We assemble small parts on lines in our own plants and maintain the robots ourselves.
We need a four-axis SCARA robot that hangs from the portal over the line, 400 a year.

1. Reach 550 mm from the first axis to the tool axis, serving the whole disc, centre included.
2. Move the tool 150 mm vertically and turn it ±360°.
3. Carry 4 kg. The tool end must also bear 100 N upward when pressing, and 130 N sideways.
4. Top speeds: shoulder 375°/s, elbow 600°/s, lift 1,100 mm/s, tool rotation 2,000°/s.
5. Repeat a position within ±0.02 mm.
6. Bolt up under the portal: two rows of three M8 screws, rows 164 mm apart, pitch 90 mm. Two 6 mm dowels stand 164 mm apart, 52.5 mm behind the front screws. The portal is open between the rows.
7. Take at most 250 mm above the mounting face, glands included, and 750 mm below it with the tool lowered. Weigh at most 25 kg.
8. Our grippers clamp on a 16 mm h7 shaft, 30 mm long, with a flat from 10 to 20 mm above its end.
9. Run from our controller: four 200 V servo drives, 800 W together, and 24 V. Its power cable (16 mm) and encoder cable (9 mm) come from above.
10. Bring 15 signal lines, a 6 mm and a 4 mm air tube to the outer arm. Nothing may hang outside the arms.
11. Hold the load when power fails.
12. Work indoors in clean, dry air, IP20.
13. Our fitters must be able to change a motor or a moving cable set with hand tools, leaving the controller's cables in place.
14. The maker is a machining and sheet-metal shop. It has no casting tools, and its moulds must open straight, without slides.

## Design

**What the loads ask of each axis**

All four axes are vertical, so gravity does not turn the shoulder or the elbow. The shaft with its collars weighs about 0.4 kg; with 4 kg of payload that is 4.4 × 9.81 = 43 N. The 130 N side load at full reach asks 130 × 0.55 = 72 N m of the shoulder and 130 × 0.275 = 36 N m of the elbow, before the arms' own inertia.

Tilting matters as much. With the tool lowered, its end is 649 mm below the shoulder bearing: 130 × 0.649 = 84 N m. The hanging arms add an estimated 55 N m, and the payload 4 × 9.81 × 0.55 = 22 N m: 161 N m in all. At the elbow the push gives 130 × 0.494 = 64 N m, the payload 11 and the outer arm, even at 20 kg, 54: at most 129 of the 187 N m allowed.

**Reaching the centre under its own arm**

Two equal arms of 275 mm reach the centre only if the outer arm folds fully under the inner one. With a short elbow, the shaft's cap (53 mm) would meet the side of the inner beam (125 mm). The shaft would stay 27 + 62 = 89 mm off the beam's centreline, leaving a hole of about 90 mm radius.

So the elbow gets a long column. The cap stands 204 mm above the outer beam and the beams are 220 mm apart, which leaves 16 mm. Reducer, flange and tube make up that height. The tube is 92 mm across with a 70 mm bore, so a long driver can reach the screws above it.

**Cables through the joints**

A motor on the joint's axis would block the way for the cables. Instead, the shoulder and elbow motors stand beside their joints, and each drives a hollow strain-wave reducer by belt. An acetal sleeve keeps the lines off the spinning input.

Twelve lines pass the shoulder and eleven the elbow. Lined clips or ties spread each ±225° twist over about 500 and 450 mm. A line 6 mm off centre moves 3.93 × 6 = 24 mm round, and lengthens by only 24² / (2 × 500) = 0.6 mm. The power and signal lines end in plugs slim enough for the sleeves, so each joint's harness can be changed alone. Separate earth wires link the flange, beams and panels.

**Shoulder and elbow drives**

- **Shoulder:** a 400 W motor drives through 40/25 teeth and 51:1, 81.6:1 in all. At 1.70 N m and 70 % efficiency it gives 97 N m; the frame 25 unit allows 98 N m peak and 258 N m of tilting.
- **Elbow:** a 200 W motor drives 1:1 into 51:1. At 1.56 N m it gives 56 N m, the frame 20 unit's peak.

Both motors run at 5,100 rpm at the asked speeds.

**One shaft that lifts and turns**

A separate screw beside the tool shaft would need a carriage and a guide, and either a roll motor that travels with them or a spline nut as well. A 16 mm ball screw spline does both jobs with two rotary nuts, and both motors stay fixed to the arm. The price is coupling: the lift motor must turn whenever the tool rotates.

The lift motor's 0.32 N m, geared 30/25 onto a 16 mm lead, gives 0.32 × 1.2 × 2π / 0.016 = 151 N before losses, and is rated at 125 N.

The roll needs 12:1. In one stage from a 15-tooth pinion the wheel would have 180 teeth and measure 180 × 5 / π = 286 mm, against 108 mm inside the beam. Two belts and an idler do it instead. At 8.5 N m the last belt pulls 8.5 / 0.0398 = 214 N, below the 240 N it bears.

A brake on the lift motor alone would not hold the load. The payload would screw the shaft down through the locked ball nut, turning the spline nut with 43 × 0.016 / 2π = 0.11 N m. A 0.5 N m brake on the idler resists with 0.5 × 50 / 15 = 1.7 N m.

**Beams from one die**

Casting is out. Milled from solid, the inner beam would start at about 8 kg; as a hollow section with 8 mm skins it starts near 3 kg. One 6063 extrusion serves both arms, 800 lengths a year. The seats of the lower shaft nut and of the upper nut's bracket are bored in one set-up, so any twist in the extrusion does not put them out of line.

**Processes for the other pieces**

- **Drum, elbow flange and tube:** turned from 6061, with the same 82 mm screw circle at both beam joints.
- **Mounting flange:** milled 6061, 15 mm thick.
- **Base box:** two identical laser-cut and bent halves in 5052, welded to a top frame.
- **Sheet brackets and connector panels:** laser-cut steel. The panels are 3 mm thick to take the socket's threads.
- **Pulleys on the reducers and shaft nuts:** turned and hobbed 6061, with zero-gap teeth so that the belts have no play.
- **Covers:** ABS, drafted to leave a plain two-plate mould. The outer one includes the shaft cap.

Reducers, servos, screw spline, brake, belts, the other pulleys, bearings and connectors are bought.

**Assembly and repair**

The shoulder reducer, drum and motor go onto the flange first. Each arm is built on the bench with its harness, then bolted up from below through an access opening. Motors and idler sit on slotted plates, so belts are tightened by sliding them. Scribed lines give the zero of each turning axis.

The lift and spline belts are the slow repairs: both run round the tool shaft, which must come out first.

**Check against the brief**

1. Reach: met, 275 + 275 = 550 mm, centre included.
2. Travel: 150 mm between the collars' stops, but the controller keeps 1 mm clear of each. In use it is 148 mm: missed by 2 mm. The upper collar must be clamped 2 mm higher, flush with the shaft's end; the tool then goes 2 mm lower. Rotation of ±360°: met.
3. Loads:
   - Pressing with 100 N: met, with 125 N rated.
   - 130 N sideways: met by the reducers, but only briefly by the drives, and not shown for the shaft. The 72 and 36 N m are below their peaks of 98 and 56 N m, but above the 39 and 19 N m that shoulder and elbow are rated at. Whether the push ever lasts longer is a question for the buyer; it would take larger reducers, and an elbow motor beyond the controller's 800 W. With the tool lowered, 197 mm of shaft stands out of its nut; taken at the groove bottoms, stress is 25,600 / 180 = 142 MPa, without notch effect or fatigue. The shaft maker's limit has to be set against this; if it is too low, the shaft must be solid. The shaft bends 0.6 to 1.2 mm, so it must settle before placing. Whether the spline nut bears this moment of 26 N m is to be tested.
   - Carrying 4 kg: met, 43 N on a lift rated at 125 N, but at full reach the shoulder cannot give payload and arms 3 g together, and the controller slows such moves.
4. Speeds: to be tested. The lift motor must be ordered for at least 5,400 rpm, since lift and rotation add up there, and the shoulder and elbow motors for 5,100 rpm.
5. Repeatability: to be tested.
6. Portal: met, rows 164 mm apart, pitch 90 mm, dowels 52.5 mm behind the front screws. The base's feet are 149 mm wide, so the portal's edge can come only 3 mm inside the flange's screw holes. The elbow cover passes 12 mm below the flange, which leaves 4 mm under a standard M8 head and no room for thick washers.
7. Size and mass: met, 214 mm above, 676 mm below (678 with the collar moved), 20 kg.
8. Gripper seat: length and flat met, 31 mm free below the collar, though the three straight ball grooves run through it. The shaft's order must still name the h7 and the flat.
9. Supply: met, with motors of 400, 200, 100 and 100 W and glands for both cables.
10. User lines: met, all inside, ending on a panel on the outer arm. Harness life is to be tested.
11. Holding the load: met at the idler. The lift motor's brake needs 43 × 0.016 / (2π × 1.2) = 0.09 N m, to be tested.
12. Environment: met, IP20: the gaps at the box's feet are 4 mm high, below 12.5 mm.
13. Repair: met for the cable sets and for the motors in the arms, if the inner arm can be turned out from under the portal: the elbow cover lifts off by about 80 mm, and has 27 mm below the mounting face. The shoulder motor is to be tested: it stands under the cable glands with 40 mm above it, and has to come out past the controller's cables. With the connector plate slid 100 mm up them it has 140 mm, but needs 163 mm to clear the box: the plate must swing aside too, or the glands must move.
14. Maker: met, with no castings and no slides.

Shoulder and elbow have no hard stops, because they pass a full turn. Only the controller protects their harnesses from overtwisting. They have no brakes either, so only friction holds the arms with the drives off. Both faults hold up release. Each joint needs a trailing stop, a loose dog that blocks the arm just past its 450°; whether the reducer survives the blow has to be worked out. When power fails in mid-swing, nothing in the model brakes them. The buyer must say whether the controller can brake both motors through resistors. These must hold the shoulder motor to 1.85 A and the elbow motor to 1.9 A, within the reducers' peaks; how far the arms run on is to be tested. The model doesn't have the trailing stops yet, and its upper collar still sits 2 mm too low.

design.py (build123d, millimetres) builds the pieces and their assembly, and ends with product, the parts list, where each made piece names the folder of its shop programs. Its other words: bodies: what moves as one, the first standing still; joins: how the copies of a body hold; joints: a tree, each at 0 in the pose drawn; stops: copies that meet at the end of a range; couples: gears, screws, belts and cables; cables: drawn only; order: each copy with the way it comes from, and how far; show: about six seconds of the product at work; stands: false if it is held, hung or bolted down; mounted: what a wall, door or bench holds; yearly: how many are made in a year; spec: the ratings, loads, sizes and flows of such a product; drives: what moves each axis; tools: tool points with their payload; unit: two parts of one bought reducer or screw. Part 1 of 4:

FILE: design.py
"""Ceiling-mounted four-axis SCARA robot: 550 reach, 150 stroke, 4 kg payload."""

import functools
import math
from types import SimpleNamespace as Sizes

from build123d import *


# ---------------------------------------------------------------- Skeleton
ARM = 275  # shoulder to elbow, and elbow to quill
BASE_HEADING, INNER_HEADING, OUTER_HEADING = 250, 180, 259
Z_FLANGE, Z_INNER, Z_OUTER, Z_TIP = 512, 357, 77, 0  # undersides of flange, beams and quill
SWING = 225  # J1 and J2, each way from straight ahead
STROKE = 150

# ---------------------------------------------------------------- Fits and fasteners
# Cap screws are class 12.9, and all but those of the covers and earth points are set with medium threadlocker. The beam screws take 6 N m
# (7 kN; 130 MPa under their washers) and the tube screws 3 N m (4.3 kN; 190 MPa under their heads)
FIT = 0.03  # comes off every pilot
LEAD = 0.5  # lead-in chamfer
SEAT_OVER = 0.006  # k5 on the bearing seat
PRESS = 0.02  # holes for pressed pins are reamed so much under
PITCH = {3: 0.5, 4: 0.7, 5: 0.8}
CLEAR = {3: 3.4, 4: 4.5, 5: 5.5, 8: 9}
CAP_HEAD = {3: (5.5, 2.5), 4: (7, 3), 5: (8.5, 4)}  # ISO 4762: head diameter, key
BUTTON_HEAD = {3: (5.7, 1.65, 2), 4: (7.6, 2.2, 2.5), 5: (9.5, 2.75, 3)}  # ISO 7380: head diameter, height, key
WASHER = {4: (4.3, 9, 0.8), 5: (5.3, 10, 1)}  # ISO 7089
LOCK_WASHER = Sizes(hole=4.1, d=7.6, t=0.9, split=0.8)  # DIN 127 B, M4
TERMINAL = Sizes(hole=4.3, d=8, t=0.8, sleeve=4.3, x=7.5, h=13)  # ring terminal M4, bent upright
EARTH_STUD_L = 10
NUT_M4 = (7, 3.2)  # ISO 4032
CLINCH = {3: (4.2, 6.3, 1.5), 4: (5.4, 7.9, 2), 5: (6.4, 8.7, 2)}  # shank, body, height
STANDOFF_L = 8
DOWEL_D, DOWEL_L = 4, 12
SET_SCREW_D, SET_SCREW_L = 3, 4
O_CORD, O_GROOVE_W, O_GROOVE_H = 1.5, 2.1, 1.2
MARK = 0.4  # depth of the V-lines that show each axis' zero


def circle_of(pcd, count, start=0, x=0):
    turns = [math.radians(start + 360 * k / count) for k in range(count)]
    return [(x + pcd / 2 * math.cos(t), pcd / 2 * math.sin(t)) for t in turns]


def both_sides(xs, y):
    return [(x, side * y) for x in xs for side in (1, -1)]


def at_angle(r, angle):
    return circle_of(2 * r, 1, angle)[0]


def shifted(spots, x):
    return [(x + a, b) for a, b in spots]


# ---------------------------------------------------------------- Bought drive units
# Hollow strain-wave units, frames 25 and 20. Heights count from the seat: rings and output below it, pilot and input above.
SHOULDER_GEAR = Sizes(flange=115, flange_h=7, ring=110, ring_h=23, neck=90, out=31, pcd=102, screw=4, sunk=0, ratio=50,
                      pilot=60, pilot_h=14, seal=80, bore=29, shaft=35, in_d=42, in_top=24.5, in_pcd=35.5,
                      out_pcd=57, out_n=12, seat=44)
ELBOW_GEAR = Sizes(flange=90, flange_h=4.5, ring=90, ring_h=21.5, neck=72, out=30.5, pcd=81, screw=3, sunk=3.5, ratio=50,
                   pilot=50, pilot_h=12, seal=62, bore=21, shaft=26, in_d=34, in_top=21, in_pcd=27.5, out_pcd=46, out_n=8, seat=34)
GEAR_SCREWS, INPUT_SCREWS = 12, 6
OUTPUT_THREAD, INPUT_THREAD = 6, 4.5  # catalogue depths
INDEX_PIN = Sizes(r=41.5, angle=45, d=3, l=5)  # under the elbow reducer's housing
SEAT_DEPTH, SPIGOT_H = 4, 2  # the output's recess takes the sleeve's flange and the spigot

# AC servo frames of 60 and 40 mm, with their standard pilots, bolt circles and keyed shafts
BIG = Sizes(square=60, flange=7, pilot=50, holes=circle_of(70, 4, 45), screw=5, shaft=14, shaft_l=30, key=5, key_up=2, key_l=25)
SMALL = Sizes(square=40, flange=5, pilot=30, holes=circle_of(46, 2, 45), screw=4, shaft=8, shaft_l=25, key=3, key_up=1.2, key_l=18)
PILOT_H, ENCODER_L = 3, 19
PLUG_L, PLUG_OUT, PLUG_H = 18, 12, 11
BRAKE_PLUG = Sizes(l=10, out=7, h=7)  # two ways; each brake has its own
J1_MOTOR = Sizes(frame=BIG, stack=67, brake=0)  # 400 W
J2_MOTOR = Sizes(frame=BIG, stack=51, brake=0)  # 200 W
J3_MOTOR = Sizes(frame=SMALL, stack=49, brake=34)  # 100 W
J4_MOTOR = Sizes(frame=SMALL, stack=49, brake=0)  # 100 W

# Ball screw spline 16 x 16 with two rotary nuts; heights count from the seat of each flange
QUILL_D, QUILL_BORE, QUILL_L, QUILL_LEAD = 16, 11, 330, 16
TOOL_FLAT = Sizes(start=10, length=10, depth=0.7)
RACE_R, RACE_PCD, RACE_START = 1.2, 17, 56  # ball grooves
RACE_TURNS = math.ceil((QUILL_L - RACE_START) / QUILL_LEAD)  # the helical one runs out at the upper end
NUT_RING = Sizes(d=48, h=15, flange=64, flange_h=6, holes=circle_of(56, 6))
SPLINE_NUT = Sizes(d=36, low=-36, high=14, holes=circle_of(30, 6))
SCREW_NUT = Sizes(d=32, low=-19, high=21, holes=circle_of(25, 6))
BEARING = Sizes(bore=10, d=26, w=8, split=15.1)  # 6000
# The load would screw the quill down through a held ball nut (0.11 N m on the spline nut), so the roll has a brake of its own
ROLL_BRAKE = Sizes(d=46, l=25, holes=circle_of(40, 3, 75), hole=3.2, sleeve=5, room=11.5, disc=33, disc_t=4, bore=6, hub=10.5, hub_l=8,
                   gap=0.05, plug_z=14)  # 0.5 N m, spring applied

# ---------------------------------------------------------------- Belts
# A tooth is its half width at each depth. All pulleys are zero-gap: a groove has the tooth's own flanks and depth, so no drive has play
AT5 = Sizes(pitch=5, back=0.89, land=0.61, tooth=[(1.25, 1.2), (1.81, 0)])
GT3 = Sizes(pitch=3, back=0.88, land=0.38, tooth=[(0.3, 1.14), (0.75, 0.75), (1, 0)])
HOB = Sizes(module=1.5, angle=20, tip_r=0.4)  # hobbed AT5 flanks are involutes, within 0.03 of the straight ones


def belt_drive(form, length, width, wheel, pinion, wheel_turn=0):
    """An endless belt from a wheel at the origin to a pinion on -x: centre distance, and where the teeth fall."""
    r1, r2 = (n * form.pitch / (2 * math.pi) for n in (wheel, pinion))
    centres = length / 4
    for _ in range(30):
        slant = math.asin((r1 - r2) / centres)
        centres = (length - r1 * (math.pi + 2 * slant) - r2 * (math.pi - 2 * slant)) / (2 * math.cos(slant))
    first = (math.pi / 2 - slant - math.radians(wheel_turn - 180)) * r1 % form.pitch
    turn = 180 + math.degrees(math.pi / 2 - slant - (first - centres * math.cos(slant)) / r2)
    return Sizes(form=form, length=length, width=width, wheel=wheel, pinion=pinion, r1=r1, r2=r2, centres=centres,
                 slant=slant, first=first, turn=turn % (360 / pinion))


J1_BELT = belt_drive(AT5, 300, 16, 40, 25)
J2_BELT = belt_drive(AT5, 300, 10, 30, 30)
J3_BELT = belt_drive(AT5, 260, 10, 30, 25)
SPLINE_BELT = belt_drive(AT5, 420, 16, 50, 15)  # 214 N at peak torque; the 6 teeth in mesh bear 240 N at top speed
J4_BELT = belt_drive(GT3, 255, 12, 72, 20, SPLINE_BELT.turn)  # 78 N at peak torque; it bears 105 N at top speed
J1_BELT_Z, J2_BELT_Z, UPPER_BELT_Z, SPLINE_BELT_Z = 31.5, 42, 45.5, 27.5  # above the underside of flange or beam
X_J1, X_J2, X_J3 = -J1_BELT.centres, ARM - J2_BELT.centres, ARM - J3_BELT.centres
X_IDLER = ARM - SPLINE_BELT.centres
X_J4 = X_IDLER - J4_BELT.centres
RIM_T, RIM_UP, FACE_PLAY, HUB_L = 1.2, 1.8, 1.3, 7  # bought pulleys; each drive has flanges on its motor's side only

# Made pulleys: z = 0 on the face that they are screwed to. They reach REGISTER down over it.
REGISTER = 2
SHOULDER_PULLEY = Sizes(teeth=J1_BELT.wheel, top=15.5, hub=0, seat=SHOULDER_GEAR.in_d, bore=SHOULDER_GEAR.bore, web=6,
                        well=46, screw=3, holes=circle_of(SHOULDER_GEAR.in_pcd, INPUT_SCREWS))
ELBOW_PULLEY = Sizes(teeth=J2_BELT.wheel, top=27, hub=17, seat=ELBOW_GEAR.in_d, bore=ELBOW_GEAR.bore, web=6,
                     well=35, screw=3, holes=circle_of(ELBOW_GEAR.in_pcd, INPUT_SCREWS))
SPLINE_PULLEY = Sizes(teeth=SPLINE_BELT.wheel, top=15, hub=0, seat=SPLINE_NUT.d, bore=20, web=6, well=62, screw=4, holes=SPLINE_NUT.holes)
SCREW_PULLEY = Sizes(teeth=J3_BELT.wheel, top=10, hub=0, seat=SCREW_NUT.d, bore=17, web=5, well=34, screw=4, holes=SCREW_NUT.holes)
PULLEY_HUB = 42

# ---------------------------------------------------------------- Base, in its own frame: x to the front, J1 at the origin
FLANGE = Sizes(back=-140, front=75, w=185, t=15, corner=5)
PORTAL_HOLES = both_sides((52.5, -37.5, -127.5), 82)  # M8
PORTAL_DOWELS, PORTAL_DOWEL_D = both_sides((0,), 82), 6
BOX = Sizes(x=-32, l=150, w=125, h=170, t=1.5, r=1.5, foot=12, hem=4, inset=5, top=2)
FOOT_OFFSET = 7.5
FOOT_HOLES = [(BOX.l / 2 + FOOT_OFFSET, y) for y in (47, -47)] + [(x, BOX.w / 2 + FOOT_OFFSET) for x in (63, 0, -63)]  # of one half
FOOT_SCREWS = [(BOX.x + side * x, side * y) for side in (1, -1) for x, y in FOOT_HOLES]
PANEL_T = 3  # takes the threads of the jack posts
LID = Sizes(l=144, w=119, r=3, window_l=138, window_w=110, lobe=7.5, screws=both_sides((-97, 10), 53))
POWER_GLAND = Sizes(at=(-60, -23), d=32, af=36, nut=41, h=41, bore=19, cable=16)  # M32 x 1.5
SIGNAL_GLAND = Sizes(at=(-60, 34), d=25, af=30, nut=32, h=32, bore=14, cable=9)  # M25 x 1.5
BIG_UNION = Sizes(tube=6, d=12, af=14, body=11.5, h=12)  # M12 x 1 bulkhead
SMALL_UNION = Sizes(tube=4, d=10, af=12, body=9.5, h=9.5)  # M10 x 1 bulkhead
AIR_UNIONS, UNION_TAIL = {"large air": BIG_UNION, "small air": SMALL_UNION}, 16
DSUB = Sizes(l=39.2, w=12.5, t=1, shell=(24.7, 7.9, 5.5), flank=80, r=2, screws=[(16.65, 0), (-16.65, 0)],  # D-sub shell size A, IEC 60807
             body=(27.5, 10.7, 10), cutout=(28.8, 11.4))  # its rear shell and the panel cut-out for it
JACK_POST = Sizes(af=4.75, h=5, stud=4.5, thread=3.5)  # M3; the user's plug screws into it
DECK_EARTHS = [(x, -54) for x in (-92, -74, -56)]  # M4, one wire on each: from the controller, to the arms, to the connector plate
FLANGE_MARK = (-60, -75)  # along y: the fixed zero line of J1
BASE_PORTS = Sizes(big=(27, -24), small=(25, 2), dsub=(-8, -30), earth=(28, -47))
BIG_PLATE = Sizes(l=66, w=92, t=5, r=4, frame=BIG, slots=both_sides((-22, 22), 38), travel=4)
SMALL_PLATE = Sizes(l=42, w=95, t=4, r=4, frame=SMALL, slots=both_sides((-12, 12), 40.5), travel=4)
RAIL = Sizes(l=60, w=14, h=32, floor=12, well=9.5, screws=[(-8, 0), (8, 0)])
RAIL_TAPS = [(x, 0) for x, y in BIG_PLATE.slots if y > 0]
RAIL_SPOTS = both_sides((X_J1,), BIG_PLATE.slots[0][1])
RAIL_SCREWS = [(x + a, y) for x, y in RAIL_SPOTS for a, _ in RAIL.screws]
# Rubber-lined steel P-clips for M5. Each is smaller than its loose bundle (17.2 at the shoulder, 12.2 and 12.6 in the beam, 15.4 at the elbow), and so grips it
CLIP = Sizes(w=12, t=0.8, liner=1.5, wide=14.4, hole=5.3, end=6)
SHOULDER_CLIP, FLOOR_CLIP, ARM_CLIP = Sizes(d=16, screw=15.5), Sizes(d=12, screw=13.5), Sizes(d=15, screw=15)
CLIP_BACK = CLIP.t + CLIP.liner  # from the face that it is screwed to, to the bundle
# Slim in-line plugs, one for each line, that pass the sleeves: w is the square body. The socket snaps into a bracket by two ears
MOTOR_PLUG, SIGNAL_PLUG, USER_PLUG = Sizes(w=7, ways=4), Sizes(w=7, ways=8), Sizes(w=9.5, ways=16)
PLUG_OF = {"J2": MOTOR_PLUG, "J3": MOTOR_PLUG, "J4": MOTOR_PLUG, "brakes": SIGNAL_PLUG, "user": USER_PLUG,
           "J2 encoder": SIGNAL_PLUG, "J3 encoder": SIGNAL_PLUG, "J4 encoder": SIGNAL_PLUG}
LINE_PLUG = Sizes(below=9, mouth=6, above=15, gap=0.7, ear=0.8, ear_w=4, barb=0.5, ramp=2.5, stop=1.2, play=0.2)
SHEET_T, SHEET_R = 2, 2  # brackets: thickness and inside radius
STAND = Sizes(y=50, back=-28, front=38, h=157, waist=72, waist_x=-8, foot=33, screws=[(12, 39), (31, 39)])  # harness bracket
PLUG_STAND = Sizes(y=-52, back=-35, front=24, h=117, waist=60, heel=-14, foot=-34, shelf_x=-13, shelf_y=-19, tab_z=100, tab_h=18, tab_end=6,
                   screws=[(-4, -41), (16, -41)])  # plug bracket
TAB_X = -SHOULDER_CLIP.d / 2 - CLIP_BACK
BASE_PLUGS = {"J2": (-29, -40.5), "J3": (-19, -40.5), "J4": (-29, -27.5), "brakes": (-19, -27.5)}  # in its shelf
BOARD = Sizes(l=62, w=44, t=1.6, r=2, x=5, z=100, hole=3.2, holes=both_sides((-26.5, 26.5), 17.5), peg=1.65, pegs=both_sides((-28.6,), 6.9))
BOARD_PLUGS = {"trunk": (-BOARD.l / 2, 0), "cell 1": (-4, 16), "cell 2": (14, 16), "J1": (-6, 2), "J2": (14, 2), "J3": (-6, -8), "J4": (14, -8)}
HOLDER = Sizes(l=58, w=32, h=13, floor=2.5, bay=14.6, lip=0.4, z=140, pitch=15, screws=[(-14, -7.5), (14, 7.5)])
CELL_D, CELL_L = 14.3, 50.3  # AA

# ---------------------------------------------------------------- Drum, elbow tube and their joint to the beams
JOINT = Sizes(pcd=82, recess=1.5, hole=64)
JOINT_SCREWS, JOINT_DOWEL = circle_of(JOINT.pcd, 8, 22.5), [(-JOINT.pcd / 2, 0)]
BEAM_H = 60
DRUM = Sizes(d=112, h=Z_FLANGE - SHOULDER_GEAR.out - Z_INNER - BEAM_H + JOINT.recess, mouth=68, room=94, foot=14, web=7, bore=26,
             mark_l=15)
TUBE_FLANGE = Sizes(h=21, well=58, web=7, bore=19, spigot=3, sink=7.5, sink_h=5)
TUBE = Sizes(d=92, bore=70, seat=72, seat_h=4, h=Z_INNER - ELBOW_GEAR.out - TUBE_FLANGE.h - Z_OUTER - BEAM_H + JOINT.recess)
CABLE_EDGE = 1  # chamfer where a bundle leaves a bore
SHOULDER_SLEEVE = Sizes(gear=SHOULDER_GEAR, d=27, bore=24, h=76)
ELBOW_SLEEVE = Sizes(gear=ELBOW_GEAR, d=20, bore=17, h=83)

# ---------------------------------------------------------------- Beams: x outward, the link's own axis at the origin, z = 0 underneath
BEAM = Sizes(w=125, top_w=120, band=26, blend=60, edge=1, skin=8, room=108, room_r=4)
SLOT = Sizes(mouth=6, lip=1.5, w=10, depth=5)  # T-slot for M5 nuts
INNER_ENDS, OUTER_ENDS = (-76, 334), (-58, 318)
CAP_T, CAP_SCREWS = 2.5, both_sides((-55, 55), 24.5)
HATCH = Sizes(x=8, l=110, w=96, r=6, depth=3.5, t=1.5, play=0.3, hand=60, driver=11, screws=both_sides((-41, 57), 42))
X_FLOOR_CLIP, LANE_Y = 158, 42  # two clips on the inner beam's floor end the shoulder's twist, and keep the lines beside the belt
FLOOR_CLIP_SCREWS = both_sides((X_FLOOR_CLIP,), LANE_Y - FLOOR_CLIP.screw)  # M5, tapped through
CEILING_EARTH, INNER_EARTH, OUTER_EARTHS = (50, 18), (157, 0), both_sides((181.5,), 41)  # M4, one wire on each
LAMP = Sizes(x=-58, d=16, hole=16.5, bezel=19, bezel_h=6, h=13.5, tail=24, af=19, nut_h=3)  # M16 x 1
ZERO_PIN = Sizes(at=(327, 22), d=6, l=10, out=3.5)
INNER_WINDOW = Sizes(start=168, end=304, w=56, cross=(244, 304), cross_w=92, r=6)
OUTER_WINDOW = Sizes(start=76.5, end=238, w=48, cross=(114, 204), cross_w=72, r=4)
PERCH = Sizes(back=235.5, front=305, w=98, corner=10, neck=44, h=26, clip_z=17, screws=both_sides((240,), 37))  # clip bracket at the elbow
PERCH_FACE = ARM - ARM_CLIP.d / 2 - CLIP_BACK
# Every line parts in the clip bracket, power on -y and signals on +y, so that the belt comes off without the harness
STATIONS, STATION_Y = (249, 259, 269, 280, 294), 37
ELBOW_PLUGS = {name: (x, side * STATION_Y) for side, names in ((-1, ("J2", "J3", "J4", "brakes", "small air")),
                                                               (1, ("J2 encoder", "J3 encoder", "J4 encoder", "user", "large air")))
               for x, name in zip(STATIONS, names)}
# In the outer arm the lines rise behind the roll motor, clear of every belt, and are tied to a bracket
TIE_STAND = Sizes(back=52, face=71.5, stem=28, neck=6, w=84, h=24, tie_y=28, tie_z=16, slot=(2.5, 5), screws=both_sides((58,), 8))
TIE = Sizes(w=3.6, t=1.2, span=18, depth=6, r=2.5, head=(4.6, 6.4, 6.2))
LINE_WAY = Sizes(at=both_sides((66.5,), TIE_STAND.tie_y), l=15, w=25, r=4)
ACCESSORY_HOLES = both_sides((170, 200), 20)  # M4

# ---------------------------------------------------------------- Covers
WALL, ROOT = 2.5, 0.8  # wall, and the radius at the root of walls and bosses
ELBOW_COVER = Sizes(x=228.5, l=167, w=108, h=83, draft=1, round=6, rim=1.5, rim_h=4.5, flute=5.5, screws=both_sides((-80, 80), 50.5),
                    boss=4.2, rebate=2.6)
HOOD = Sizes(back=60, nose=264.5, w=97, h=126, low=105, step=(176, 197), draft=1.5, corner=7, round=4, blend=6)
SKIRT = Sizes(back=47.5, w=106, h=7, corner=4, ear=5.5, blend=6, boss=4.2, screws=both_sides((277,), 51.5) + both_sides((53.5,), 48))
SHAFT_CAP = Sizes(foot=53, top=48, z=204, round=3, blend=2)
USER_PANEL = Sizes(start=68, end=166, w=68, r=3, window=(77, 158, 46), boss=7, pilot=2.3, screws=both_sides((75, 150), 29))
USER_PORTS = Sizes(big=(148, 12), small=(127, 12), dsub=(99, 12), button=(122, -12), earth=(104, -14))
BUTTON = Sizes(d=12, head=14, h=1.8, af=14, tail=20)  # M12 x 0.75

# ---------------------------------------------------------------- Quill mountings and idler
SPLINE_SEAT = Sizes(d=NUT_RING.flange + 1, depth=1)  # spot face in the beam's floor, square to the bores of both nuts
NUT_BRACKET = Sizes(t=8, spigot=66, spigot_h=4, nose=34, back=-37.5, front=3, w=88, r=5, screws=both_sides((-32, -3), 39))
NUT_HOUSING = Sizes(d=73, h=25, round=14, boss=42, boss_h=7, flat=29, lug_d=89, lug_h=9, lug=5, flute=6,
                    flute_out=46, seat_h=9, room=38, floor=2.5, hole=18,
                    screws=both_sides((0,), 32.5) + both_sides((-22,), 33))
COLLAR = Sizes(d=35, h=13, slit=1.2, screw_y=11.5, head_x=7, sink=7.5, gap=1)
IDLER_HOUSING = Sizes(flange=54, d=48, h=30, lip=2, lip_d=22, flute=10, thread=8)
BRAKE_SEAT = Sizes(t=4, spigot=2.8, room=22, room_top=0.5)  # the spigot stops 0.2 short of the upper bearing
IDLER_SPACER_H = 12
OUTER_SPACER, INNER_SPACER = Sizes(d=BEARING.d - 0.1, bore=IDLER_HOUSING.lip_d), Sizes(d=14, bore=BEARING.bore + 0.1)
CIRCLIP = Sizes(groove=9.6, slot=1.1, t=1, lug=3.3, b=1.8, hole=1.5, wide=3, gap=2.4)  # DIN 471, 10 x 1
IDLER_SHAFT = Sizes(low=-52.5, collar=13, relief=9.7, shoulder=30.5, top=45)  # z = 0 under the lower bearing
IDLER_KEY = Sizes(shaft=BEARING.bore, w=3, l=16, depth=1.8, at=(-42.5, -13.5))  # DIN 6885 A
BRAKE_KEY = Sizes(shaft=ROLL_BRAKE.bore, w=2, l=8, depth=1.2, at=(39,))  # DIN 6885 A

# ---------------------------------------------------------------- Heights that follow
Z_DECK = FLANGE.t
Z_LID = Z_DECK + BOX.h
Z_J1_MOTOR = Z_DECK + RAIL.h + BIG_PLATE.t
Z_J2_MOTOR = BEAM_H + BIG_PLATE.t
Z_SMALL_MOTOR = BEAM_H + SMALL_PLATE.t
Z_CEILING = BEAM_H - BEAM.skin
Z_SPLINE_NUT = BEAM.skin - SPLINE_SEAT.depth
Z_SCREW_NUT = BEAM_H + NUT_BRACKET.t
Z_IDLER = Z_SMALL_MOTOR - PILOT_H + IDLER_HOUSING.lip
IDLER_SPAN = 2 * BEARING.w + IDLER_SPACER_H
IDLER_COLLAR_Z = UPPER_BELT_Z + (J4_BELT.width + FACE_PLAY) / 2 + HUB_L - Z_IDLER
Z_USER_PANEL = BEAM_H + HOOD.low
Z_LOW_COLLAR = -NUT_HOUSING.h - NUT_HOUSING.boss_h - COLLAR.gap - COLLAR.h
Z_HIGH_COLLAR = Z_SCREW_NUT + SCREW_NUT.high + STROKE - COLLAR.gap

BASE = Pos(0, 0, Z_FLANGE) * Rot(0, 0, BASE_HEADING)
INNER = Pos(0, 0, Z_INNER) * Rot(0, 0, INNER_HEADING)
OUTER = INNER * Pos(ARM, 0, Z_OUTER - Z_INNER) * Rot(0, 0, OUTER_HEADING - INNER_HEADING)
UP = (Align.CENTER, Align.CENTER, Align.MIN)
FLIP = Rot(180, 0, 0)


# ================================================================ Features that many pieces share
def half_section(points):
    """The face to revolve about z, from (diameter, z) corners."""
    with BuildSketch(Plane.XZ, mode=Mode.PRIVATE) as section:
        with BuildLine():
            Polyline(*[(d / 2, z) for d, z in points], close=True)
        make_face()
    return section.sketch


def turn_body(outside, inside):
    """Both profiles run upward."""
    revolve(half_section(outside + inside[::-1]), Axis.Z)


def drill(spots, d, z0, z1):
    with Locations(*[(x, y, min(z0, z1)) for x, y in spots]):
        Cylinder(d / 2, abs(z1 - z0), align=UP, mode=Mode.SUBTRACT)


def drilled_depth(size, depth):
    return depth + 3.5 * PITCH[size]


def tap_blind(spots, size, z, depth):
    """A thread from the face at z; a positive depth goes up."""
    drill(spots, size - PITCH[size], z, z + math.copysign(drilled_depth(size, abs(depth)), depth))
    drill(spots, size, z, z + depth)


def bore(x, d, z0, z1):
    """A seat with its lead-in at z0."""
    way = math.copysign(LEAD, z1 - z0)
    revolve(Pos(x, 0, 0) * half_section([(0, z0), (d + 2 * LEAD, z0), (d, z0 + way), (d, z1), (0, z1)]), Axis((x, 0, 0), (0, 0, 1)), mode=Mode.SUBTRACT)


def hexagon(af, z0, z1, mode=Mode.ADD):
    with BuildSketch(mode=Mode.PRIVATE) as flats:
        RegularPolygon(af / 2, 6, major_radius=False)
    extrude(Pos(0, 0, z0) * flats.sketch, z1 - z0, dir=(0, 0, 1), mode=mode)


def round_holes(spots, d):
    with Locations(*spots):
        Circle(d / 2, mode=Mode.SUBTRACT)


def scribe(start, end, face):
    """A V-line in the face that looks along face."""
    way = Vector(end) - Vector(start)
    with BuildSketch(Plane(start, face, way), mode=Mode.PRIVATE) as section:
        RegularPolygon(MARK, 4)
    extrude(section.sketch, way.length, dir=way.normalized(), mode=Mode.SUBTRACT)


def plug_holes(plugs, mode=Mode.ADD):
    """What a bracket has cut out for each line's socket or air union."""
    s = LINE_PLUG
    for line, spot in plugs.items():
        with Locations(spot):
            if line in AIR_UNIONS:
                Circle((AIR_UNIONS[line].d + s.play) / 2, mode=mode)
            else:
                Rectangle(PLUG_OF[line].w + s.play, PLUG_OF[line].w + 2 * (s.gap + s.ear) + s.play, mode=mode)


def bent_strip(plane, leg_x, leg_y, t, r):
    """The section of an L in sheet: its outer corner at the plane's origin, the legs along x and y."""
    with BuildSketch(plane, mode=Mode.PRIVATE) as strip:
        Polygon((0, 0), (leg_x, 0), (leg_x, t), (t, t), (t, leg_y), (0, leg_y), align=None)
        fillet(strip.vertices().sort_by_distance((t, t, 0))[0], r)
        fillet(strip.vertices().sort_by_distance((0, 0, 0))[0], r + t)
    return strip.sketch


# ================================================================ Base
FOOT_THREAD, RAIL_THREAD, RAIL_TOP_THREAD = 8, 9.5, 12
DECK_SCREWS = FOOT_SCREWS + STAND.screws + PLUG_STAND.screws + DECK_EARTHS


def flange_outline():
    with BuildSketch(mode=Mode.PRIVATE) as outline:
        with Locations(((FLANGE.front + FLANGE.back) / 2, 0)):
            Rectangle(FLANGE.front - FLANGE.back, FLANGE.w)
        chamfer(outline.vertices(), FLANGE.corner)
    return outline.sketch


def make_mounting_flange():
    with BuildPart() as flange:
        extrude(flange_outline(), FLANGE.t)
        bore(0, SHOULDER_GEAR.pilot, 0, FLANGE.t)
        drill(circle_of(SHOULDER_GEAR.pcd, GEAR_SCREWS), SHOULDER_GEAR.screw, 0, FLANGE.t)
        drill(PORTAL_HOLES, CLEAR[8], 0, FLANGE.t)
        drill(PORTAL_DOWELS, PORTAL_DOWEL_D, 0, FLANGE.t)
        tap_blind(DECK_SCREWS, 4, FLANGE.t, -FOOT_THREAD)
        tap_blind(RAIL_SCREWS, 5, FLANGE.t, -RAIL_THREAD)
        scribe(*[(0, y, 0) for y in FLANGE_MARK], (0, 0, -1))
    return flange.part


def make_box_half():
    """One end and one side of the box, each with its foot; two of them are welded corner to corner."""
    x, y, t = BOX.l / 2, BOX.w / 2, BOX.t
    with BuildPart() as half:
        extrude(bent_strip(Plane((x, y, BOX.hem), (-1, 0, 0), (0, 0, 1)), BOX.l, BOX.w - t, t, BOX.r), BOX.h - BOX.top - BOX.hem, dir=(0, 0, 1))
        extrude(bent_strip(Plane((x - t, y - BOX.inset, 0), (1, 0, 0), (0, -1, 0)), BOX.foot + t, BOX.hem, t, BOX.r), BOX.w - 2 * BOX.inset, dir=(0, -1, 0))
        extrude(bent_strip(Plane((BOX.inset - x, y - t, 0), (0, 1, 0), (1, 0, 0)), BOX.foot + t, BOX.hem, t, BOX.r), BOX.l - 2 * BOX.inset, dir=(1, 0, 0))
        drill(FOOT_HOLES, CLEAR[4], 0, t)
    return half.part


def make_box_top():
    with BuildPart() as top:
        with BuildSketch() as frame:
            with Locations((BOX.x, 0)):
                Rectangle(BOX.l, BOX.w)
            fillet([v for v in frame.vertices() if (v.X - BOX.x) * v.Y > 0], BOX.r + BOX.t)
            with BuildSketch(mode=Mode.SUBTRACT):
                with Locations((BOX.x, 0)):
                    Rectangle(LID.window_l, LID.window_w)
                round_holes(LID.screws, 2 * LID.lobe)
            round_holes(LID.screws, CLINCH[4][0])
        extrude(amount=BOX.top)
    return top.part


def dsub_outline(l, w):
    """The D of a D-sub, l long over its round corners."""
    corner = DSUB.r / math.tan(math.radians(DSUB.flank / 2)) - DSUB.r
    with BuildSketch(mode=Mode.PRIVATE) as outline:
        Trapezoid(l + 2 * corner, w, DSUB.flank, rotation=180)
        fillet(outline.vertices(), DSUB.r)
    return outline.sketch


def port_cutouts(ports):
    round_holes([ports.big], BIG_UNION.d + 0.2)
    round_holes([ports.small], SMALL_UNION.d + 0.2)
    with Locations(ports.dsub):
        add(dsub_outline(*DSUB.cutout), mode=Mode.SUBTRACT)
        round_holes(DSUB.screws, 3)


def make_connector_plate():
    with BuildPart() as plate:
        with BuildSketch():
            with Locations((BOX.x, 0)):
                RectangleRounded(LID.l, LID.w, LID.r)
            round_holes(LID.screws + [BASE_PORTS.earth], CLEAR[4])
            for gland in (POWER_GLAND, SIGNAL_GLAND):
                round_holes([gland.at], gland.d + 0.3)
            port_cutouts(BASE_PORTS)
        extrude(amount=PANEL_T)
    return plate.part


STAND_STANDOFFS = [(BOARD.x + x, BOARD.z + y) for x, y in BOARD.holes]
STAND_NUTS = [(BOARD.x + x, HOLDER.z + y) for x, y in HOLDER.screws]
STAND_HEM = SHEET_T + SHEET_R + 1
PLUG_STAND_NECK, TAB_TOP = TAB_X - STAND_HEM, PLUG_STAND.tab_z + PLUG_STAND.tab_h / 2


def make_harness_bracket():
    """Carries the encoder board and the cells, and earths the encoder screens."""
    back = STAND.y + SHEET_T
    with BuildPart() as bracket:
        with BuildSketch(Plane((0, back, 0), (1, 0, 0), (0, -1, 0))):
            Polygon((STAND.waist_x, STAND_HEM), (STAND.front, STAND_HEM), (STAND.front, STAND.h), (STAND.back, STAND.h),
                    (STAND.back, STAND.waist), (STAND.waist_x, STAND.waist), align=None)
            round_holes(STAND_STANDOFFS + STAND_NUTS, CLINCH[3][0])
        extrude(amount=SHEET_T)
        extrude(bent_strip(Plane((STAND.front, back, 0), (0, -1, 0), (-1, 0, 0)), back - STAND.foot, STAND_HEM, SHEET_T, SHEET_R),
                STAND.front - STAND.waist_x, dir=(-1, 0, 0))
        drill(STAND.screws, CLEAR[4], 0, SHEET_T)
    return bracket.part


def plug_stand_upright():
    """Corners in x and z, between the bends of foot, tab and shelf."""
    s, top = PLUG_STAND, PLUG_STAND.h - STAND_HEM
    return [(s.heel, STAND_HEM), (s.front, STAND_HEM), (s.front, s.waist), (PLUG_STAND_NECK, TAB_TOP - s.tab_h - SHEET_T),
            (PLUG_STAND_NECK, TAB_TOP + SHEET_T), (s.shelf_x, TAB_TOP + SHEET_T), (s.shelf_x, top), (s.back, top), (s.back, s.waist)]


def make_plug_bracket():
    """Its shelf holds the plugs where the controller's cable meets the harness; its tab holds the harness high above the shoulder."""
    s = PLUG_STAND
    back = s.y - SHEET_T
    with BuildPart() as bracket:
        with BuildSketch(Plane((0, s.y, 0), (1, 0, 0), (0, -1, 0))):
            Polygon(*plug_stand_upright(), align=None)
        extrude(amount=SHEET_T)
        extrude(bent_strip(Plane((s.heel, back, 0), (0, 1, 0), (1, 0, 0)), s.foot - back, STAND_HEM, SHEET_T, SHEET_R), s.front - s.heel, dir=(1, 0, 0))
        extrude(bent_strip(Plane((s.shelf_x, back, s.h), (0, 1, 0), (-1, 0, 0)), s.shelf_y - back, STAND_HEM, SHEET_T, SHEET_R),
                s.shelf_x - s.back, dir=(-1, 0, 0))
        extrude(bent_strip(Plane((TAB_X, back, TAB_TOP - s.tab_h), (0, 1, 0), (0, 0, 1)), s.tab_end - back, STAND_HEM, SHEET_T, SHEET_R),
                s.tab_h, dir=(0, 0, 1))
        with BuildSketch(Plane.XY.offset(s.h)):
            plug_holes(BASE_PLUGS)
        extrude(amount=-SHEET_T, mode=Mode.SUBTRACT)
        drill(s.screws, CLEAR[4], 0, SHEET_T)
        with Locations(Location((TAB_X, -SHOULDER_CLIP.screw, s.tab_z), (0, 90, 0))):
            Cylinder(CLINCH[5][0] / 2, 3 * SHEET_T, mode=Mode.SUBTRACT)
    return bracket.part


def make_encoder_board():
    with BuildPart() as board:
        with BuildSketch():
            RectangleRounded(BOARD.l, BOARD.w, BOARD.r)
            round_holes(BOARD.holes, BOARD.hole)
            round_holes(BOARD.pegs, BOARD.peg)  # locate the trunk socket
        extrude(amount=BOARD.t)
    return board.part


def make_motor_rail():
    with BuildPart() as rail:
        Box(RAIL.l, RAIL.w, RAIL.h, align=UP)
        drill(RAIL.screws, CLEAR[5], 0, RAIL.h)
        drill(RAIL.screws, RAIL.well, RAIL.floor, RAIL.h)
        tap_blind(RAIL_TAPS, 5, RAIL.h, -RAIL_TOP_THREAD)
    return rail.part


def motor_plate_blank(p):
    """The slots let the plate slide to tighten the belt."""
    with BuildSketch(mode=Mode.PRIVATE) as blank:
        RectangleRounded(p.l, p.w, p.r)
        with Locations(*p.slots):
            SlotCenterToCenter(p.travel, CLEAR[p.frame.screw], mode=Mode.SUBTRACT)
    return blank.sketch


def motor_plate(p):
    with BuildPart() as plate:
        extrude(motor_plate_blank(p), p.t)
        bore(0, p.frame.pilot, p.t, 0)
        drill(p.frame.holes, p.frame.screw, 0, p.t)
    return plate.part


def make_large_motor_plate():
    return motor_plate(BIG_PLATE)


def make_small_motor_plate():
    return motor_plate(SMALL_PLATE)


# ================================================================ Pulleys and sleeves
def pulley_od(teeth, form=AT5):
    return teeth * form.pitch / math.pi - 2 * form.land


def on_circle(r, across):
    return r * math.cos(across / r), r * math.sin(across / r)


def involute(teeth, r):
    roll = math.acos(teeth * HOB.module / 2 * math.cos(math.radians(HOB.angle)) / r)
    return math.tan(roll) - roll


def hobbed_half_width(teeth, r):
    """Half the groove at radius r; halfway down it is exactly as wide as the belt's tooth."""
    (tip, depth), (root, _) = AT5.tooth
    middle = (pulley_od(teeth) - depth) / 2
    return r * ((tip + root) / 2 / middle + involute(teeth, r) - involute(teeth, middle))


def toothed_outline(teeth):
    rim = pulley_od(teeth) / 2
    floor = rim - AT5.tooth[0][1]
    flank = [on_circle(r, hobbed_half_width(teeth, r)) for r in (floor, (floor + rim) / 2, rim + HOB.tip_r)]
    with BuildSketch(mode=Mode.PRIVATE) as groove:
        with BuildLine():
            ThreePointArc(*flank)
            mirror(about=Plane.XZ)
            ThreePointArc(flank[0], (floor, 0), (flank[0][0], -flank[0][1]))
            Line(flank[-1], (flank[-1][0], -flank[-1][1]))
        make_face()
    with BuildSketch(mode=Mode.PRIVATE) as outline:
        Circle(rim)
        with PolarLocations(0, teeth):
            add(groove.sketch, mode=Mode.SUBTRACT)
        fillet([v for v in outline.vertices() if math.hypot(v.X, v.Y) > rim - 0.01], HOB.tip_r)
    return outline.sketch


def pulley_profiles(p):
    od, low = pulley_od(p.teeth), -REGISTER
    hub = [(PULLEY_HUB, low), (PULLEY_HUB, low + p.hub)] if p.hub else []
    outside = hub + [(od, low + p.hub), (od, p.top)]
    inside = [(p.seat + 2 * LEAD, low), (p.seat, low + LEAD), (p.seat, 0), (p.bore, 0), (p.bore, p.web), (p.well, p.web), (p.well, p.top)]
    return outside, inside


def hobbed_pulley(p):
    with BuildPart() as pulley:
        turn_body(*pulley_profiles(p))
        extrude(Pos(0, 0, -REGISTER) * toothed_outline(p.teeth), p.top + REGISTER, dir=(0, 0, 1), mode=Mode.INTERSECT)
        drill(p.holes, CLEAR[p.screw], 0, p.web)
    return pulley.part


def make_shoulder_pulley():
    return hobbed_pulley(SHOULDER_PULLEY)


def make_elbow_pulley():
    return hobbed_pulley(ELBOW_PULLEY)


def make_spline_pulley():
    return hobbed_pulley(SPLINE_PULLEY)


def make_screw_pulley():
    return hobbed_pulley(SCREW_PULLEY)


def sleeve_profiles(s):
    flange, t = s.gear.seat - 0.1, SEAT_DEPTH - SPIGOT_H
    return [(flange, 0), (flange, t), (s.d, t), (s.d, s.h)], [(s.bore + 2 * LEAD, 0), (s.bore, LEAD), (s.bore, s.h - LEAD), (s.bore + 2 * LEAD, s.h)]


def cable_sleeve(s):
    """Keeps the harness off the reducer's spinning input shaft."""
    with BuildPart() as sleeve:
        turn_body(*sleeve_profiles(s))
    return sleeve.part


def make_shoulder_sleeve():
    return cable_sleeve(SHOULDER_SLEEVE)


def make_elbow_sleeve():
    return cable_sleeve(ELBOW_SLEEVE)


# ================================================================ Drum and elbow column
def spigot(d, z):
    return [(d - FIT, z), (d - FIT, z + SPIGOT_H - LEAD), (d - FIT - 2 * LEAD, z + SPIGOT_H)]


def barrel(d, h):
    return [(d - FIT - 2 * LEAD, 0), (d - FIT, LEAD), (d - FIT, h - LEAD), (d - FIT - 2 * LEAD, h)]


def cable_bore(d, z0, z1):
    return [(d + 2 * CABLE_EDGE, z0), (d, z0 + CABLE_EDGE), (d, z1)]


DRUM_OUTSIDE = barrel(DRUM.d, DRUM.h) + spigot(SHOULDER_GEAR.seat, DRUM.h)
DRUM_INSIDE = [(DRUM.mouth + 2 * LEAD, 0), (DRUM.mouth, LEAD), (DRUM.mouth, DRUM.foot), (DRUM.room, DRUM.foot), (DRUM.room, DRUM.h - DRUM.web),
               *cable_bore(DRUM.bore, DRUM.h - DRUM.web, DRUM.h + SPIGOT_H)]
DRUM_SCREWS = circle_of(SHOULDER_GEAR.out_pcd, SHOULDER_GEAR.out_n)
TUBE_FLANGE_OUTSIDE = [(TUBE.seat - FIT - 2 * LEAD, -TUBE_FLANGE.spigot), (TUBE.seat - FIT, LEAD - TUBE_FLANGE.spigot),
                       (TUBE.seat - FIT, 0)] + barrel(TUBE.d, TUBE_FLANGE.h) + spigot(ELBOW_GEAR.seat, TUBE_FLANGE.h)
TUBE_FLANGE_INSIDE = [(TUBE_FLANGE.well, -TUBE_FLANGE.spigot), (TUBE_FLANGE.well, TUBE_FLANGE.h - TUBE_FLANGE.web),
                      *cable_bore(TUBE_FLANGE.bore, TUBE_FLANGE.h - TUBE_FLANGE.web, TUBE_FLANGE.h + SPIGOT_H)]
TUBE_FLANGE_SCREWS = circle_of(ELBOW_GEAR.out_pcd, ELBOW_GEAR.out_n)
TUBE_OUTSIDE = barrel(TUBE.d, TUBE.h)
TUBE_INSIDE = [(TUBE.bore + 2 * LEAD, 0), (TUBE.bore, LEAD), (TUBE.bore, TUBE.h - TUBE.seat_h), (TUBE.seat, TUBE.h - TUBE.seat_h),
               (TUBE.seat, TUBE.h - LEAD), (TUBE.seat + 2 * LEAD, TUBE.h)]
TUBE_THREAD, DOWEL_DEPTH = 12, 6
DRUM_MARK = [(0, -DRUM.d / 2, z) for z in (DRUM.h, DRUM.h - DRUM.mark_l)]
TUBE_FLANGE_MARK = [(*at_angle(TUBE.d / 2, INDEX_PIN.angle), z) for z in (TUBE_FLANGE.h, 0)]


def make_shoulder_drum():
    """J1 is at zero when the line on the barrel stands under the one on the mounting flange."""
    with BuildPart() as drum:
        turn_body(DRUM_OUTSIDE, DRUM_INSIDE)
        drill(DRUM_SCREWS, CLEAR[4], DRUM.h - DRUM.web, DRUM.h)
        drill(JOINT_SCREWS, 5, 0, DRUM.foot)
        drill(JOINT_DOWEL, DOWEL_D - PRESS, 0, DOWEL_DEPTH)
        scribe(*DRUM_MARK, (0, -1, 0))
    return drum.part


def make_elbow_flange():
    """J2 is at zero when the line on the rim stands under the reducer's index pin."""
    with BuildPart() as flange:
        turn_body(TUBE_FLANGE_OUTSIDE, TUBE_FLANGE_INSIDE)
        drill(TUBE_FLANGE_SCREWS + JOINT_SCREWS, CLEAR[4], 0, TUBE_FLANGE.h)
        drill(JOINT_SCREWS, TUBE_FLANGE.sink, TUBE_FLANGE.h - TUBE_FLANGE.sink_h, TUBE_FLANGE.h)
        scribe(*TUBE_FLANGE_MARK, at_angle(1, INDEX_PIN.angle))
    return flange.part


def make_elbow_tube():
    with BuildPart() as tube:
        turn_body(TUBE_OUTSIDE, TUBE_INSIDE)
        tap_blind(JOINT_SCREWS, 5, 0, TUBE_THREAD)
        tap_blind(JOINT_SCREWS, 4, TUBE.h, -TUBE_THREAD)
        drill(JOINT_DOWEL, DOWEL_D - PRESS, 0, DOWEL_DEPTH)
    return tube.part


# ================================================================ Beams
CAP_THREAD = 10


def beam_outline(stock=0):
    """The outside of the extrusion about its middle; stock lies on the two faces that are milled."""
    y, z, e = BEAM.top_w / 2, BEAM_H / 2, BEAM.edge
    quarter = [(BEAM.w / 2, BEAM.band / 2), (y, z - e), (y - e - stock, z + stock)]
    side = [(a, -b) for a, b in quarter[::-1]] + quarter
    with BuildSketch(mode=Mode.PRIVATE) as outline:
        Polygon(*side, *[(-a, -b) for a, b in side], align=None)
        fillet([v for v in outline.vertices() if abs(v.Y) < BEAM.band], BEAM.blend)
    return outline.sketch


def beam_section(stock=0):
    with BuildSketch(mode=Mode.PRIVATE) as section:
        add(beam_outline(stock))
        RectangleRounded(BEAM.room, BEAM_H - 2 * BEAM.skin, BEAM.room_r, mode=Mode.SUBTRACT)
        with PolarLocations(BEAM.w / 2, 2):
            Rectangle(2 * SLOT.depth, SLOT.mouth, mode=Mode.SUBTRACT)
            with Locations((-(SLOT.lip + SLOT.depth) / 2, 0)):
                RectangleRounded(SLOT.depth - SLOT.lip, SLOT.w, 0.5, mode=Mode.SUBTRACT)
    return section.sketch


def window_outline(w):
    with BuildSketch(mode=Mode.PRIVATE) as window:
        with Locations(((w.start + w.end) / 2, 0)):
            Rectangle(w.end - w.start, w.w)
        with Locations((sum(w.cross) / 2, 0)):
            Rectangle(w.cross[1] - w.cross[0], w.cross_w)
        fillet(window.vertices(), w.r)
    return window.sketch


def hatch_outline(play=0):
    with BuildSketch(mode=Mode.PRIVATE) as outline:
        with Locations((HATCH.x, 0)):
            RectangleRounded(HATCH.l - 2 * play, HATCH.w - 2 * play, HATCH.r - play)
    return outline.sketch


def line_way(spot):
    with BuildSketch(mode=Mode.PRIVATE) as way:
        with Locations(spot):
            RectangleRounded(LINE_WAY.l, LINE_WAY.w, LINE_WAY.r)
    return way.sketch


def beam_body(ends, seat, window):
    """What both beams have: the seat of drum or tube, the hatch below it, the drive window and the threads of the caps."""
    extrude(Plane.YZ.offset(ends[0]) * Pos(0, BEAM_H / 2) * beam_section(), ends[1] - ends[0], dir=(1, 0, 0))
    bore(0, seat, BEAM_H, BEAM_H - JOINT.recess)
    drill([(0, 0)], JOINT.hole, Z_CEILING, BEAM_H)
    drill(JOINT_SCREWS, CLEAR[5], Z_CEILING, BEAM_H)
    drill(JOINT_DOWEL, DOWEL_D + FIT, Z_CEILING, BEAM_H)
    extrude(Pos(0, 0, Z_CEILING) * window_outline(window), BEAM.skin, dir=(0, 0, 1), mode=Mode.SUBTRACT)
    extrude(hatch_outline(), HATCH.depth, dir=(0, 0, 1), mode=Mode.SUBTRACT)
    drill([(0, 0)], HATCH.hand, 0, BEAM.skin)
    drill(JOINT_SCREWS, HATCH.driver, 0, BEAM.skin)
    drill(HATCH.screws, 3, 0, BEAM.skin)
    for end in ends:
        with Locations(*[Location((end, y, BEAM_H / 2 + z), (0, 90, 0)) for y, z in CAP_SCREWS]):
            Cylinder((4 - PITCH[4]) / 2, 2 * drilled_depth(4, CAP_THREAD), mode=Mode.SUBTRACT)
            Cylinder(2, 2 * CAP_THREAD, mode=Mode.SUBTRACT)


ELBOW_GEAR_SCREWS = circle_of(ELBOW_GEAR.pcd, GEAR_SCREWS, x=ARM)
ELBOW_COVER_SCREWS = shifted(ELBOW_COVER.screws, ELBOW_COVER.x)
J2_PLATE_SCREWS = shifted(BIG_PLATE.slots, X_J2)
SMALL_PLATE_SCREWS = [spot for x in (X_J3, X_IDLER, X_J4) for spot in shifted(SMALL_PLATE.slots, x)]
OUTER_TOP_SCREWS = SMALL_PLATE_SCREWS + shifted(NUT_BRACKET.screws, ARM) + TIE_STAND.screws + OUTER_EARTHS


def make_inner_beam():
    with BuildPart() as beam:
        beam_body(INNER_ENDS, DRUM.d, INNER_WINDOW)
        drill(J2_PLATE_SCREWS, 5, Z_CEILING, BEAM_H)
        drill(PERCH.screws + [CEILING_EARTH, INNER_EARTH], 4, Z_CEILING, BEAM_H)
        drill([CEILING_EARTH], HATCH.driver, 0, BEAM.skin)
        drill(FLOOR_CLIP_SCREWS, HATCH.driver, Z_CEILING, BEAM_H)
        drill(FLOOR_CLIP_SCREWS, 5, 0, BEAM.skin)
        drill(ELBOW_COVER_SCREWS, 3, Z_CEILING - BEAM.room_r, BEAM_H)
        bore(ARM, ELBOW_GEAR.pilot, 0, BEAM.skin)
        drill(ELBOW_GEAR_SCREWS, ELBOW_GEAR.screw, 0, BEAM.skin)
        drill([(LAMP.x, 0)], LAMP.hole, 0, BEAM.skin)
        drill([ZERO_PIN.at], ZERO_PIN.d - PRESS, 0, BEAM.skin)
    return beam.part


def make_outer_beam():
    with BuildPart() as beam:
        beam_body(OUTER_ENDS, TUBE.d, OUTER_WINDOW)
        for spot in LINE_WAY.at:
            extrude(Pos(0, 0, Z_CEILING) * line_way(spot), BEAM.skin, dir=(0, 0, 1), mode=Mode.SUBTRACT)
        drill(OUTER_TOP_SCREWS, 4, Z_CEILING, BEAM_H)
        drill(SKIRT.screws, 3, Z_CEILING - BEAM.room_r, BEAM_H)
        bore(ARM, NUT_BRACKET.spigot, BEAM_H, Z_CEILING)
        drill([(ARM, 0)], SPLINE_SEAT.d, Z_SPLINE_NUT, BEAM.skin)
        bore(ARM, NUT_RING.d, Z_SPLINE_NUT, 0)
        drill(shifted(NUT_RING.holes, ARM) + ACCESSORY_HOLES, 4, 0, BEAM.skin)
        drill(shifted(NUT_HOUSING.screws, ARM), 3, 0, BEAM.skin)
    return beam.part


def make_end_cap():
    with BuildPart() as cap:
        with BuildSketch():
            add(beam_outline())
            round_holes(CAP_SCREWS, CLEAR[4])
        extrude(amount=CAP_T)
    return cap.part


def make_access_plate():
    with BuildPart() as plate:
        with BuildSketch():
            add(hatch_outline(HATCH.play))
            round_holes(HATCH.screws, CLEAR[3])
        extrude(amount=HATCH.t)
    return plate.part


def perch_plate():
    """The flat of the clip bracket up to the bend of its tab: a bridge, and a rail on each side of the belt."""
    p = PERCH
    with BuildSketch(mode=Mode.PRIVATE) as plate:
        with Locations((p.back, 0)):
            Rectangle(p.front - p.back, p.w, align=(Align.MIN, Align.CENTER))
        chamfer(plate.vertices().group_by(Axis.X)[-1], p.corner)
        with Locations((PERCH_FACE - STAND_HEM, 0)):
            Rectangle(p.front - p.back, INNER_WINDOW.w, align=(Align.MIN, Align.CENTER), mode=Mode.SUBTRACT)
        round_holes(p.screws, CLEAR[4])
        plug_holes(ELBOW_PLUGS, Mode.SUBTRACT)
    return plate.sketch


def make_clip_bracket():
    """Shuts the window beside the belt, holds every plug and air union of the elbow, and holds the harness above the joint."""
    with BuildPart() as bracket:
        extrude(perch_plate(), SHEET_T, dir=(0, 0, 1))
        extrude(bent_strip(Plane((PERCH_FACE, -PERCH.neck / 2, 0), (-1, 0, 0), (0, 1, 0)), STAND_HEM, PERCH.h, SHEET_T, SHEET_R), PERCH.neck, dir=(0, 1, 0))
        with Locations(Location((PERCH_FACE, ARM_CLIP.screw, PERCH.clip_z), (0, 90, 0))):
            Cylinder(CLINCH[5][0] / 2, 3 * SHEET_T, mode=Mode.SUBTRACT)
    return bracket.part


def tie_stand_bar():
    """The cross bar of the tie bracket in y and z, with two slots for each tie."""
    s = TIE_STAND
    with BuildSketch(mode=Mode.PRIVATE) as bar:
        with Locations((0, s.neck)):
            Rectangle(s.w, s.h - s.neck, align=(Align.CENTER, Align.MIN))
        fillet(bar.vertices(), SHEET_R)
        with Locations((s.tie_y, s.tie_z), (-s.tie_y, s.tie_z)):
            with GridLocations(TIE.span + s.slot[0], 0, 2, 1):
                Rectangle(*s.slot, mode=Mode.SUBTRACT)
    return bar.sketch


def make_tie_bracket():
    """Ends the elbow's twist, and holds the lines in the middle of their ways through the beam."""
    s = TIE_STAND
    front = s.face + SHEET_T
    with BuildPart() as bracket:
        extrude(bent_strip(Plane((front, -s.stem / 2, 0), (-1, 0, 0), (0, 1, 0)), front - s.back, s.neck, SHEET_T, SHEET_R), s.stem, dir=(0, 1, 0))
        extrude(Plane.YZ.offset(s.face) * tie_stand_bar(), SHEET_T, dir=(1, 0, 0))
        drill(s.screws, CLEAR[4], 0, SHEET_T)
    return bracket.part

# ================================================================ Moulded covers: each is its skin less its room
def drafted_pins(spots, d, z0, z1, mode=Mode.ADD):
    """Pins or bosses of diameter d at z0 that narrow toward z1."""
    tip = d - 2 * abs(z1 - z0) * math.tan(math.radians(1))
    with Locations(*[(x, y, min(z0, z1)) for x, y in spots]):
        Cone(*((d / 2, tip / 2) if z1 > z0 else (tip / 2, d / 2)), abs(z1 - z0), align=UP, mode=mode)


def ledge(body, z):
    """The level face at that height."""
    return body.faces().filter_by(Plane.XY).filter_by(lambda f: abs(f.center().Z - z) < 0.01).sort_by(SortBy.AREA)[-1]


def elbow_dome(inset):
    c = ELBOW_COVER
    with BuildPart(mode=Mode.PRIVATE) as dome:
        with BuildSketch():
            RectangleRounded(c.l - 2 * inset, c.w - 2 * inset, c.round + 1.5 - inset)
        extrude(amount=c.h - inset, taper=c.draft)
        fillet(dome.faces().sort_by(Axis.Z)[-1].edges(), c.round - inset)
        with Locations(*c.screws):  # flutes that let the driver reach the screws
            Cone(c.flute + inset, c.flute + inset + c.h * math.tan(math.radians(c.draft)), c.h, align=UP, mode=Mode.SUBTRACT)
        fillet(dome.edges(Select.NEW).filter_by(lambda e: e.bounding_box().max.Z > WALL), ROOT if inset else 2)
    return dome.part


@functools.cache
def elbow_cover_skin():
    c = ELBOW_COVER
    with BuildPart(mode=Mode.PRIVATE) as skin:
        with BuildSketch():
            RectangleRounded(c.l + 2 * c.rim, c.w + 2 * c.rim, 3)
        extrude(amount=c.rim_h, taper=c.draft)
        add(elbow_dome(0))
        fillet(ledge(skin, c.rim_h).inner_wires()[0].edges(), ROOT)
    return skin.part


@functools.cache
def elbow_cover_room():
    c = ELBOW_COVER
    with BuildPart(mode=Mode.PRIVATE) as room:
        with BuildSketch():
            Rectangle(c.l + 2 * (c.rim - WALL), c.w + 2 * (c.rim - WALL))
        extrude(amount=c.rebate, taper=c.draft)
        drafted_pins(c.screws, 2 * c.boss, c.rim_h, 0, Mode.SUBTRACT)
        fillet(ledge(room, c.rebate).edges(), ROOT)
        add(elbow_dome(WALL))
        drafted_pins(c.screws, CLEAR[3] + 0.2, 0, c.rim_h)
    return room.part


def make_elbow_cover():
    with BuildPart() as cover:
        add(elbow_cover_skin())
        add(elbow_cover_room(), mode=Mode.SUBTRACT)
    return cover.part


def hood_outline(back, width, corner):
    with BuildSketch(mode=Mode.PRIVATE) as outline:
        with BuildLine():
            Polyline((HOOD.nose, width / 2), (back, width / 2), (back, -width / 2), (HOOD.nose, -width / 2))
            ThreePointArc((HOOD.nose, -width / 2), (HOOD.nose + width / 2, 0), (HOOD.nose, width / 2))
        make_face()
        fillet(outline.vertices().group_by(Axis.X)[0], corner)
    return outline.sketch


def hood(inset):
    """The body of the outer cover with its shaft cap, inset from the outside."""
    top, low, lean = HOOD.h - inset, HOOD.low - inset, inset * math.tan(math.radians(22.5))
    slope = (SHAFT_CAP.foot - SHAFT_CAP.top) / (SHAFT_CAP.z - HOOD.h)
    with BuildPart(mode=Mode.PRIVATE) as body:
        extrude(hood_outline(HOOD.back + inset, HOOD.w - 2 * inset, HOOD.corner + 2 - inset), top, dir=(0, 0, 1), taper=HOOD.draft)
        with BuildSketch(Plane.XZ):  # the step down to the user panel
            Polygon((0, low), (HOOD.step[0] + lean, low), (HOOD.step[1] + lean + 5, top + 5), (0, top + 5), align=None)
        extrude(amount=HOOD.w, both=True, mode=Mode.SUBTRACT)
        for z, end, r in ((low, -1, HOOD.blend + inset), (top, 0, HOOD.blend - inset)):
            fillet(ledge(body, z).edges().filter_by(Axis.Y).sort_by(Axis.X)[end], r)
        roof = body.faces().filter_by(lambda f: f.normal_at().Z > 0.5)
        fillet([e for f in roof for e in f.edges() if sum(e in g.edges() for g in roof) == 1], HOOD.round - inset)
        with Locations((ARM, 0, top)):
            Cone((SHAFT_CAP.foot + slope * inset) / 2 - inset, (SHAFT_CAP.top + slope * inset) / 2 - inset, SHAFT_CAP.z - HOOD.h, align=UP)
        fillet(body.faces().sort_by(Axis.Z)[-1].edges(), SHAFT_CAP.round + 1 - inset)
        fillet(body.edges().filter_by(GeomType.CIRCLE).filter_by(lambda e: e.is_closed and abs(e.center().Z - top) < 0.01), SHAFT_CAP.blend + inset)
    return body.part


@functools.cache
def outer_cover_skin():
    with BuildPart(mode=Mode.PRIVATE) as skin:
        with BuildSketch() as skirt:
            add(hood_outline(SKIRT.back, SKIRT.w, SKIRT.corner))
            with Locations(*SKIRT.screws[:2]):
                Circle(SKIRT.ear)
            fillet([v for v in skirt.vertices() if abs(math.hypot(v.X - HOOD.nose, v.Y) - SKIRT.w / 2) < 0.01 and v.X > HOOD.nose + 1], SKIRT.blend)
        extrude(amount=SKIRT.h, taper=HOOD.draft)
        add(hood(0))
        fillet(ledge(skin, SKIRT.h).inner_wires()[0].edges(), ROOT)
    return skin.part


PANEL_BOSS_H = 6


@functools.cache
def outer_cover_room():
    start, end, width = USER_PANEL.window
    with BuildPart(mode=Mode.PRIVATE) as room:
        extrude(hood_outline(SKIRT.back + WALL, SKIRT.w - 2 * WALL, SKIRT.corner - WALL), SKIRT.h - WALL, dir=(0, 0, 1), taper=HOOD.draft)
        drafted_pins(SKIRT.screws, 2 * SKIRT.boss, SKIRT.h, 0, Mode.SUBTRACT)
        fillet(ledge(room, SKIRT.h - WALL).edges(), ROOT)
        add(hood(WALL))
        drafted_pins(USER_PANEL.screws, USER_PANEL.boss, HOOD.low, HOOD.low - WALL - PANEL_BOSS_H, Mode.SUBTRACT)
        fillet([edge for root in ledge(room, HOOD.low - WALL).inner_wires() for edge in root.edges()], ROOT)
        drafted_pins(SKIRT.screws, CLEAR[3] + 0.3, 0, SKIRT.h)
        with Locations(*[(x, y, HOOD.low - WALL - PANEL_BOSS_H) for x, y in USER_PANEL.screws]):
            Cylinder(USER_PANEL.pilot / 2, WALL + PANEL_BOSS_H, align=UP)
        with BuildSketch(Plane.XY.offset(HOOD.low - WALL)):
            with Locations(((start + end) / 2, 0)):
                RectangleRounded(end - start, width, USER_PANEL.r)
        extrude(amount=WALL, taper=2)
    return room.part


def make_outer_cover():
    with BuildPart() as cover:
        add(outer_cover_skin())
        add(outer_cover_room(), mode=Mode.SUBTRACT)
    return cover.part


def make_user_panel():
    with BuildPart() as panel:
        with BuildSketch():
            with Locations(((USER_PANEL.start + USER_PANEL.end) / 2, 0)):
                RectangleRounded(USER_PANEL.end - USER_PANEL.start, USER_PANEL.w, USER_PANEL.r)
            round_holes(USER_PANEL.screws, CLEAR[3])
            round_holes([USER_PORTS.button], BUTTON.d + 0.2)
            round_holes([USER_PORTS.earth], 4)
            port_cutouts(USER_PORTS)
        extrude(amount=PANEL_T)
    return panel.part


# ================================================================ Quill mountings
def nut_bracket_outline():
    b = NUT_BRACKET
    with BuildSketch(mode=Mode.PRIVATE) as outline:
        with Locations(((b.back + b.front) / 2, 0)):
            Rectangle(b.front - b.back, b.w)
        fillet(outline.vertices(), b.r)
        Circle(b.nose)
        fillet([v for v in outline.vertices() if abs(math.hypot(v.X, v.Y) - b.nose) < 0.01 and abs(v.Y) > 1], b.r + 0.5)
    return outline.sketch


def make_nut_bracket():
    b = NUT_BRACKET
    with BuildPart() as bracket:
        extrude(nut_bracket_outline(), b.t, dir=(0, 0, 1))
        revolve(half_section([(0, -b.spigot_h), (b.spigot - FIT - 2 * LEAD, -b.spigot_h), (b.spigot - FIT, LEAD - b.spigot_h),
                              (b.spigot - FIT, 0), (0, 0)]), Axis.Z)
        bore(0, NUT_RING.d, b.t, -b.spigot_h)
        drill(NUT_RING.holes, 4, -b.spigot_h, b.t)
        drill(b.screws, CLEAR[4], 0, b.t)
    return bracket.part


HOUSING_LOW = -NUT_HOUSING.h - NUT_HOUSING.boss_h
HOUSING_INSIDE = [(NUT_HOUSING.hole, HOUSING_LOW), (NUT_HOUSING.hole, HOUSING_LOW + NUT_HOUSING.floor),
                  (NUT_HOUSING.room, HOUSING_LOW + NUT_HOUSING.floor), (NUT_HOUSING.room, -NUT_HOUSING.seat_h),
                  (NUT_RING.d, -NUT_HOUSING.seat_h), (NUT_RING.d, -LEAD), (NUT_RING.d + 2 * LEAD, 0)]
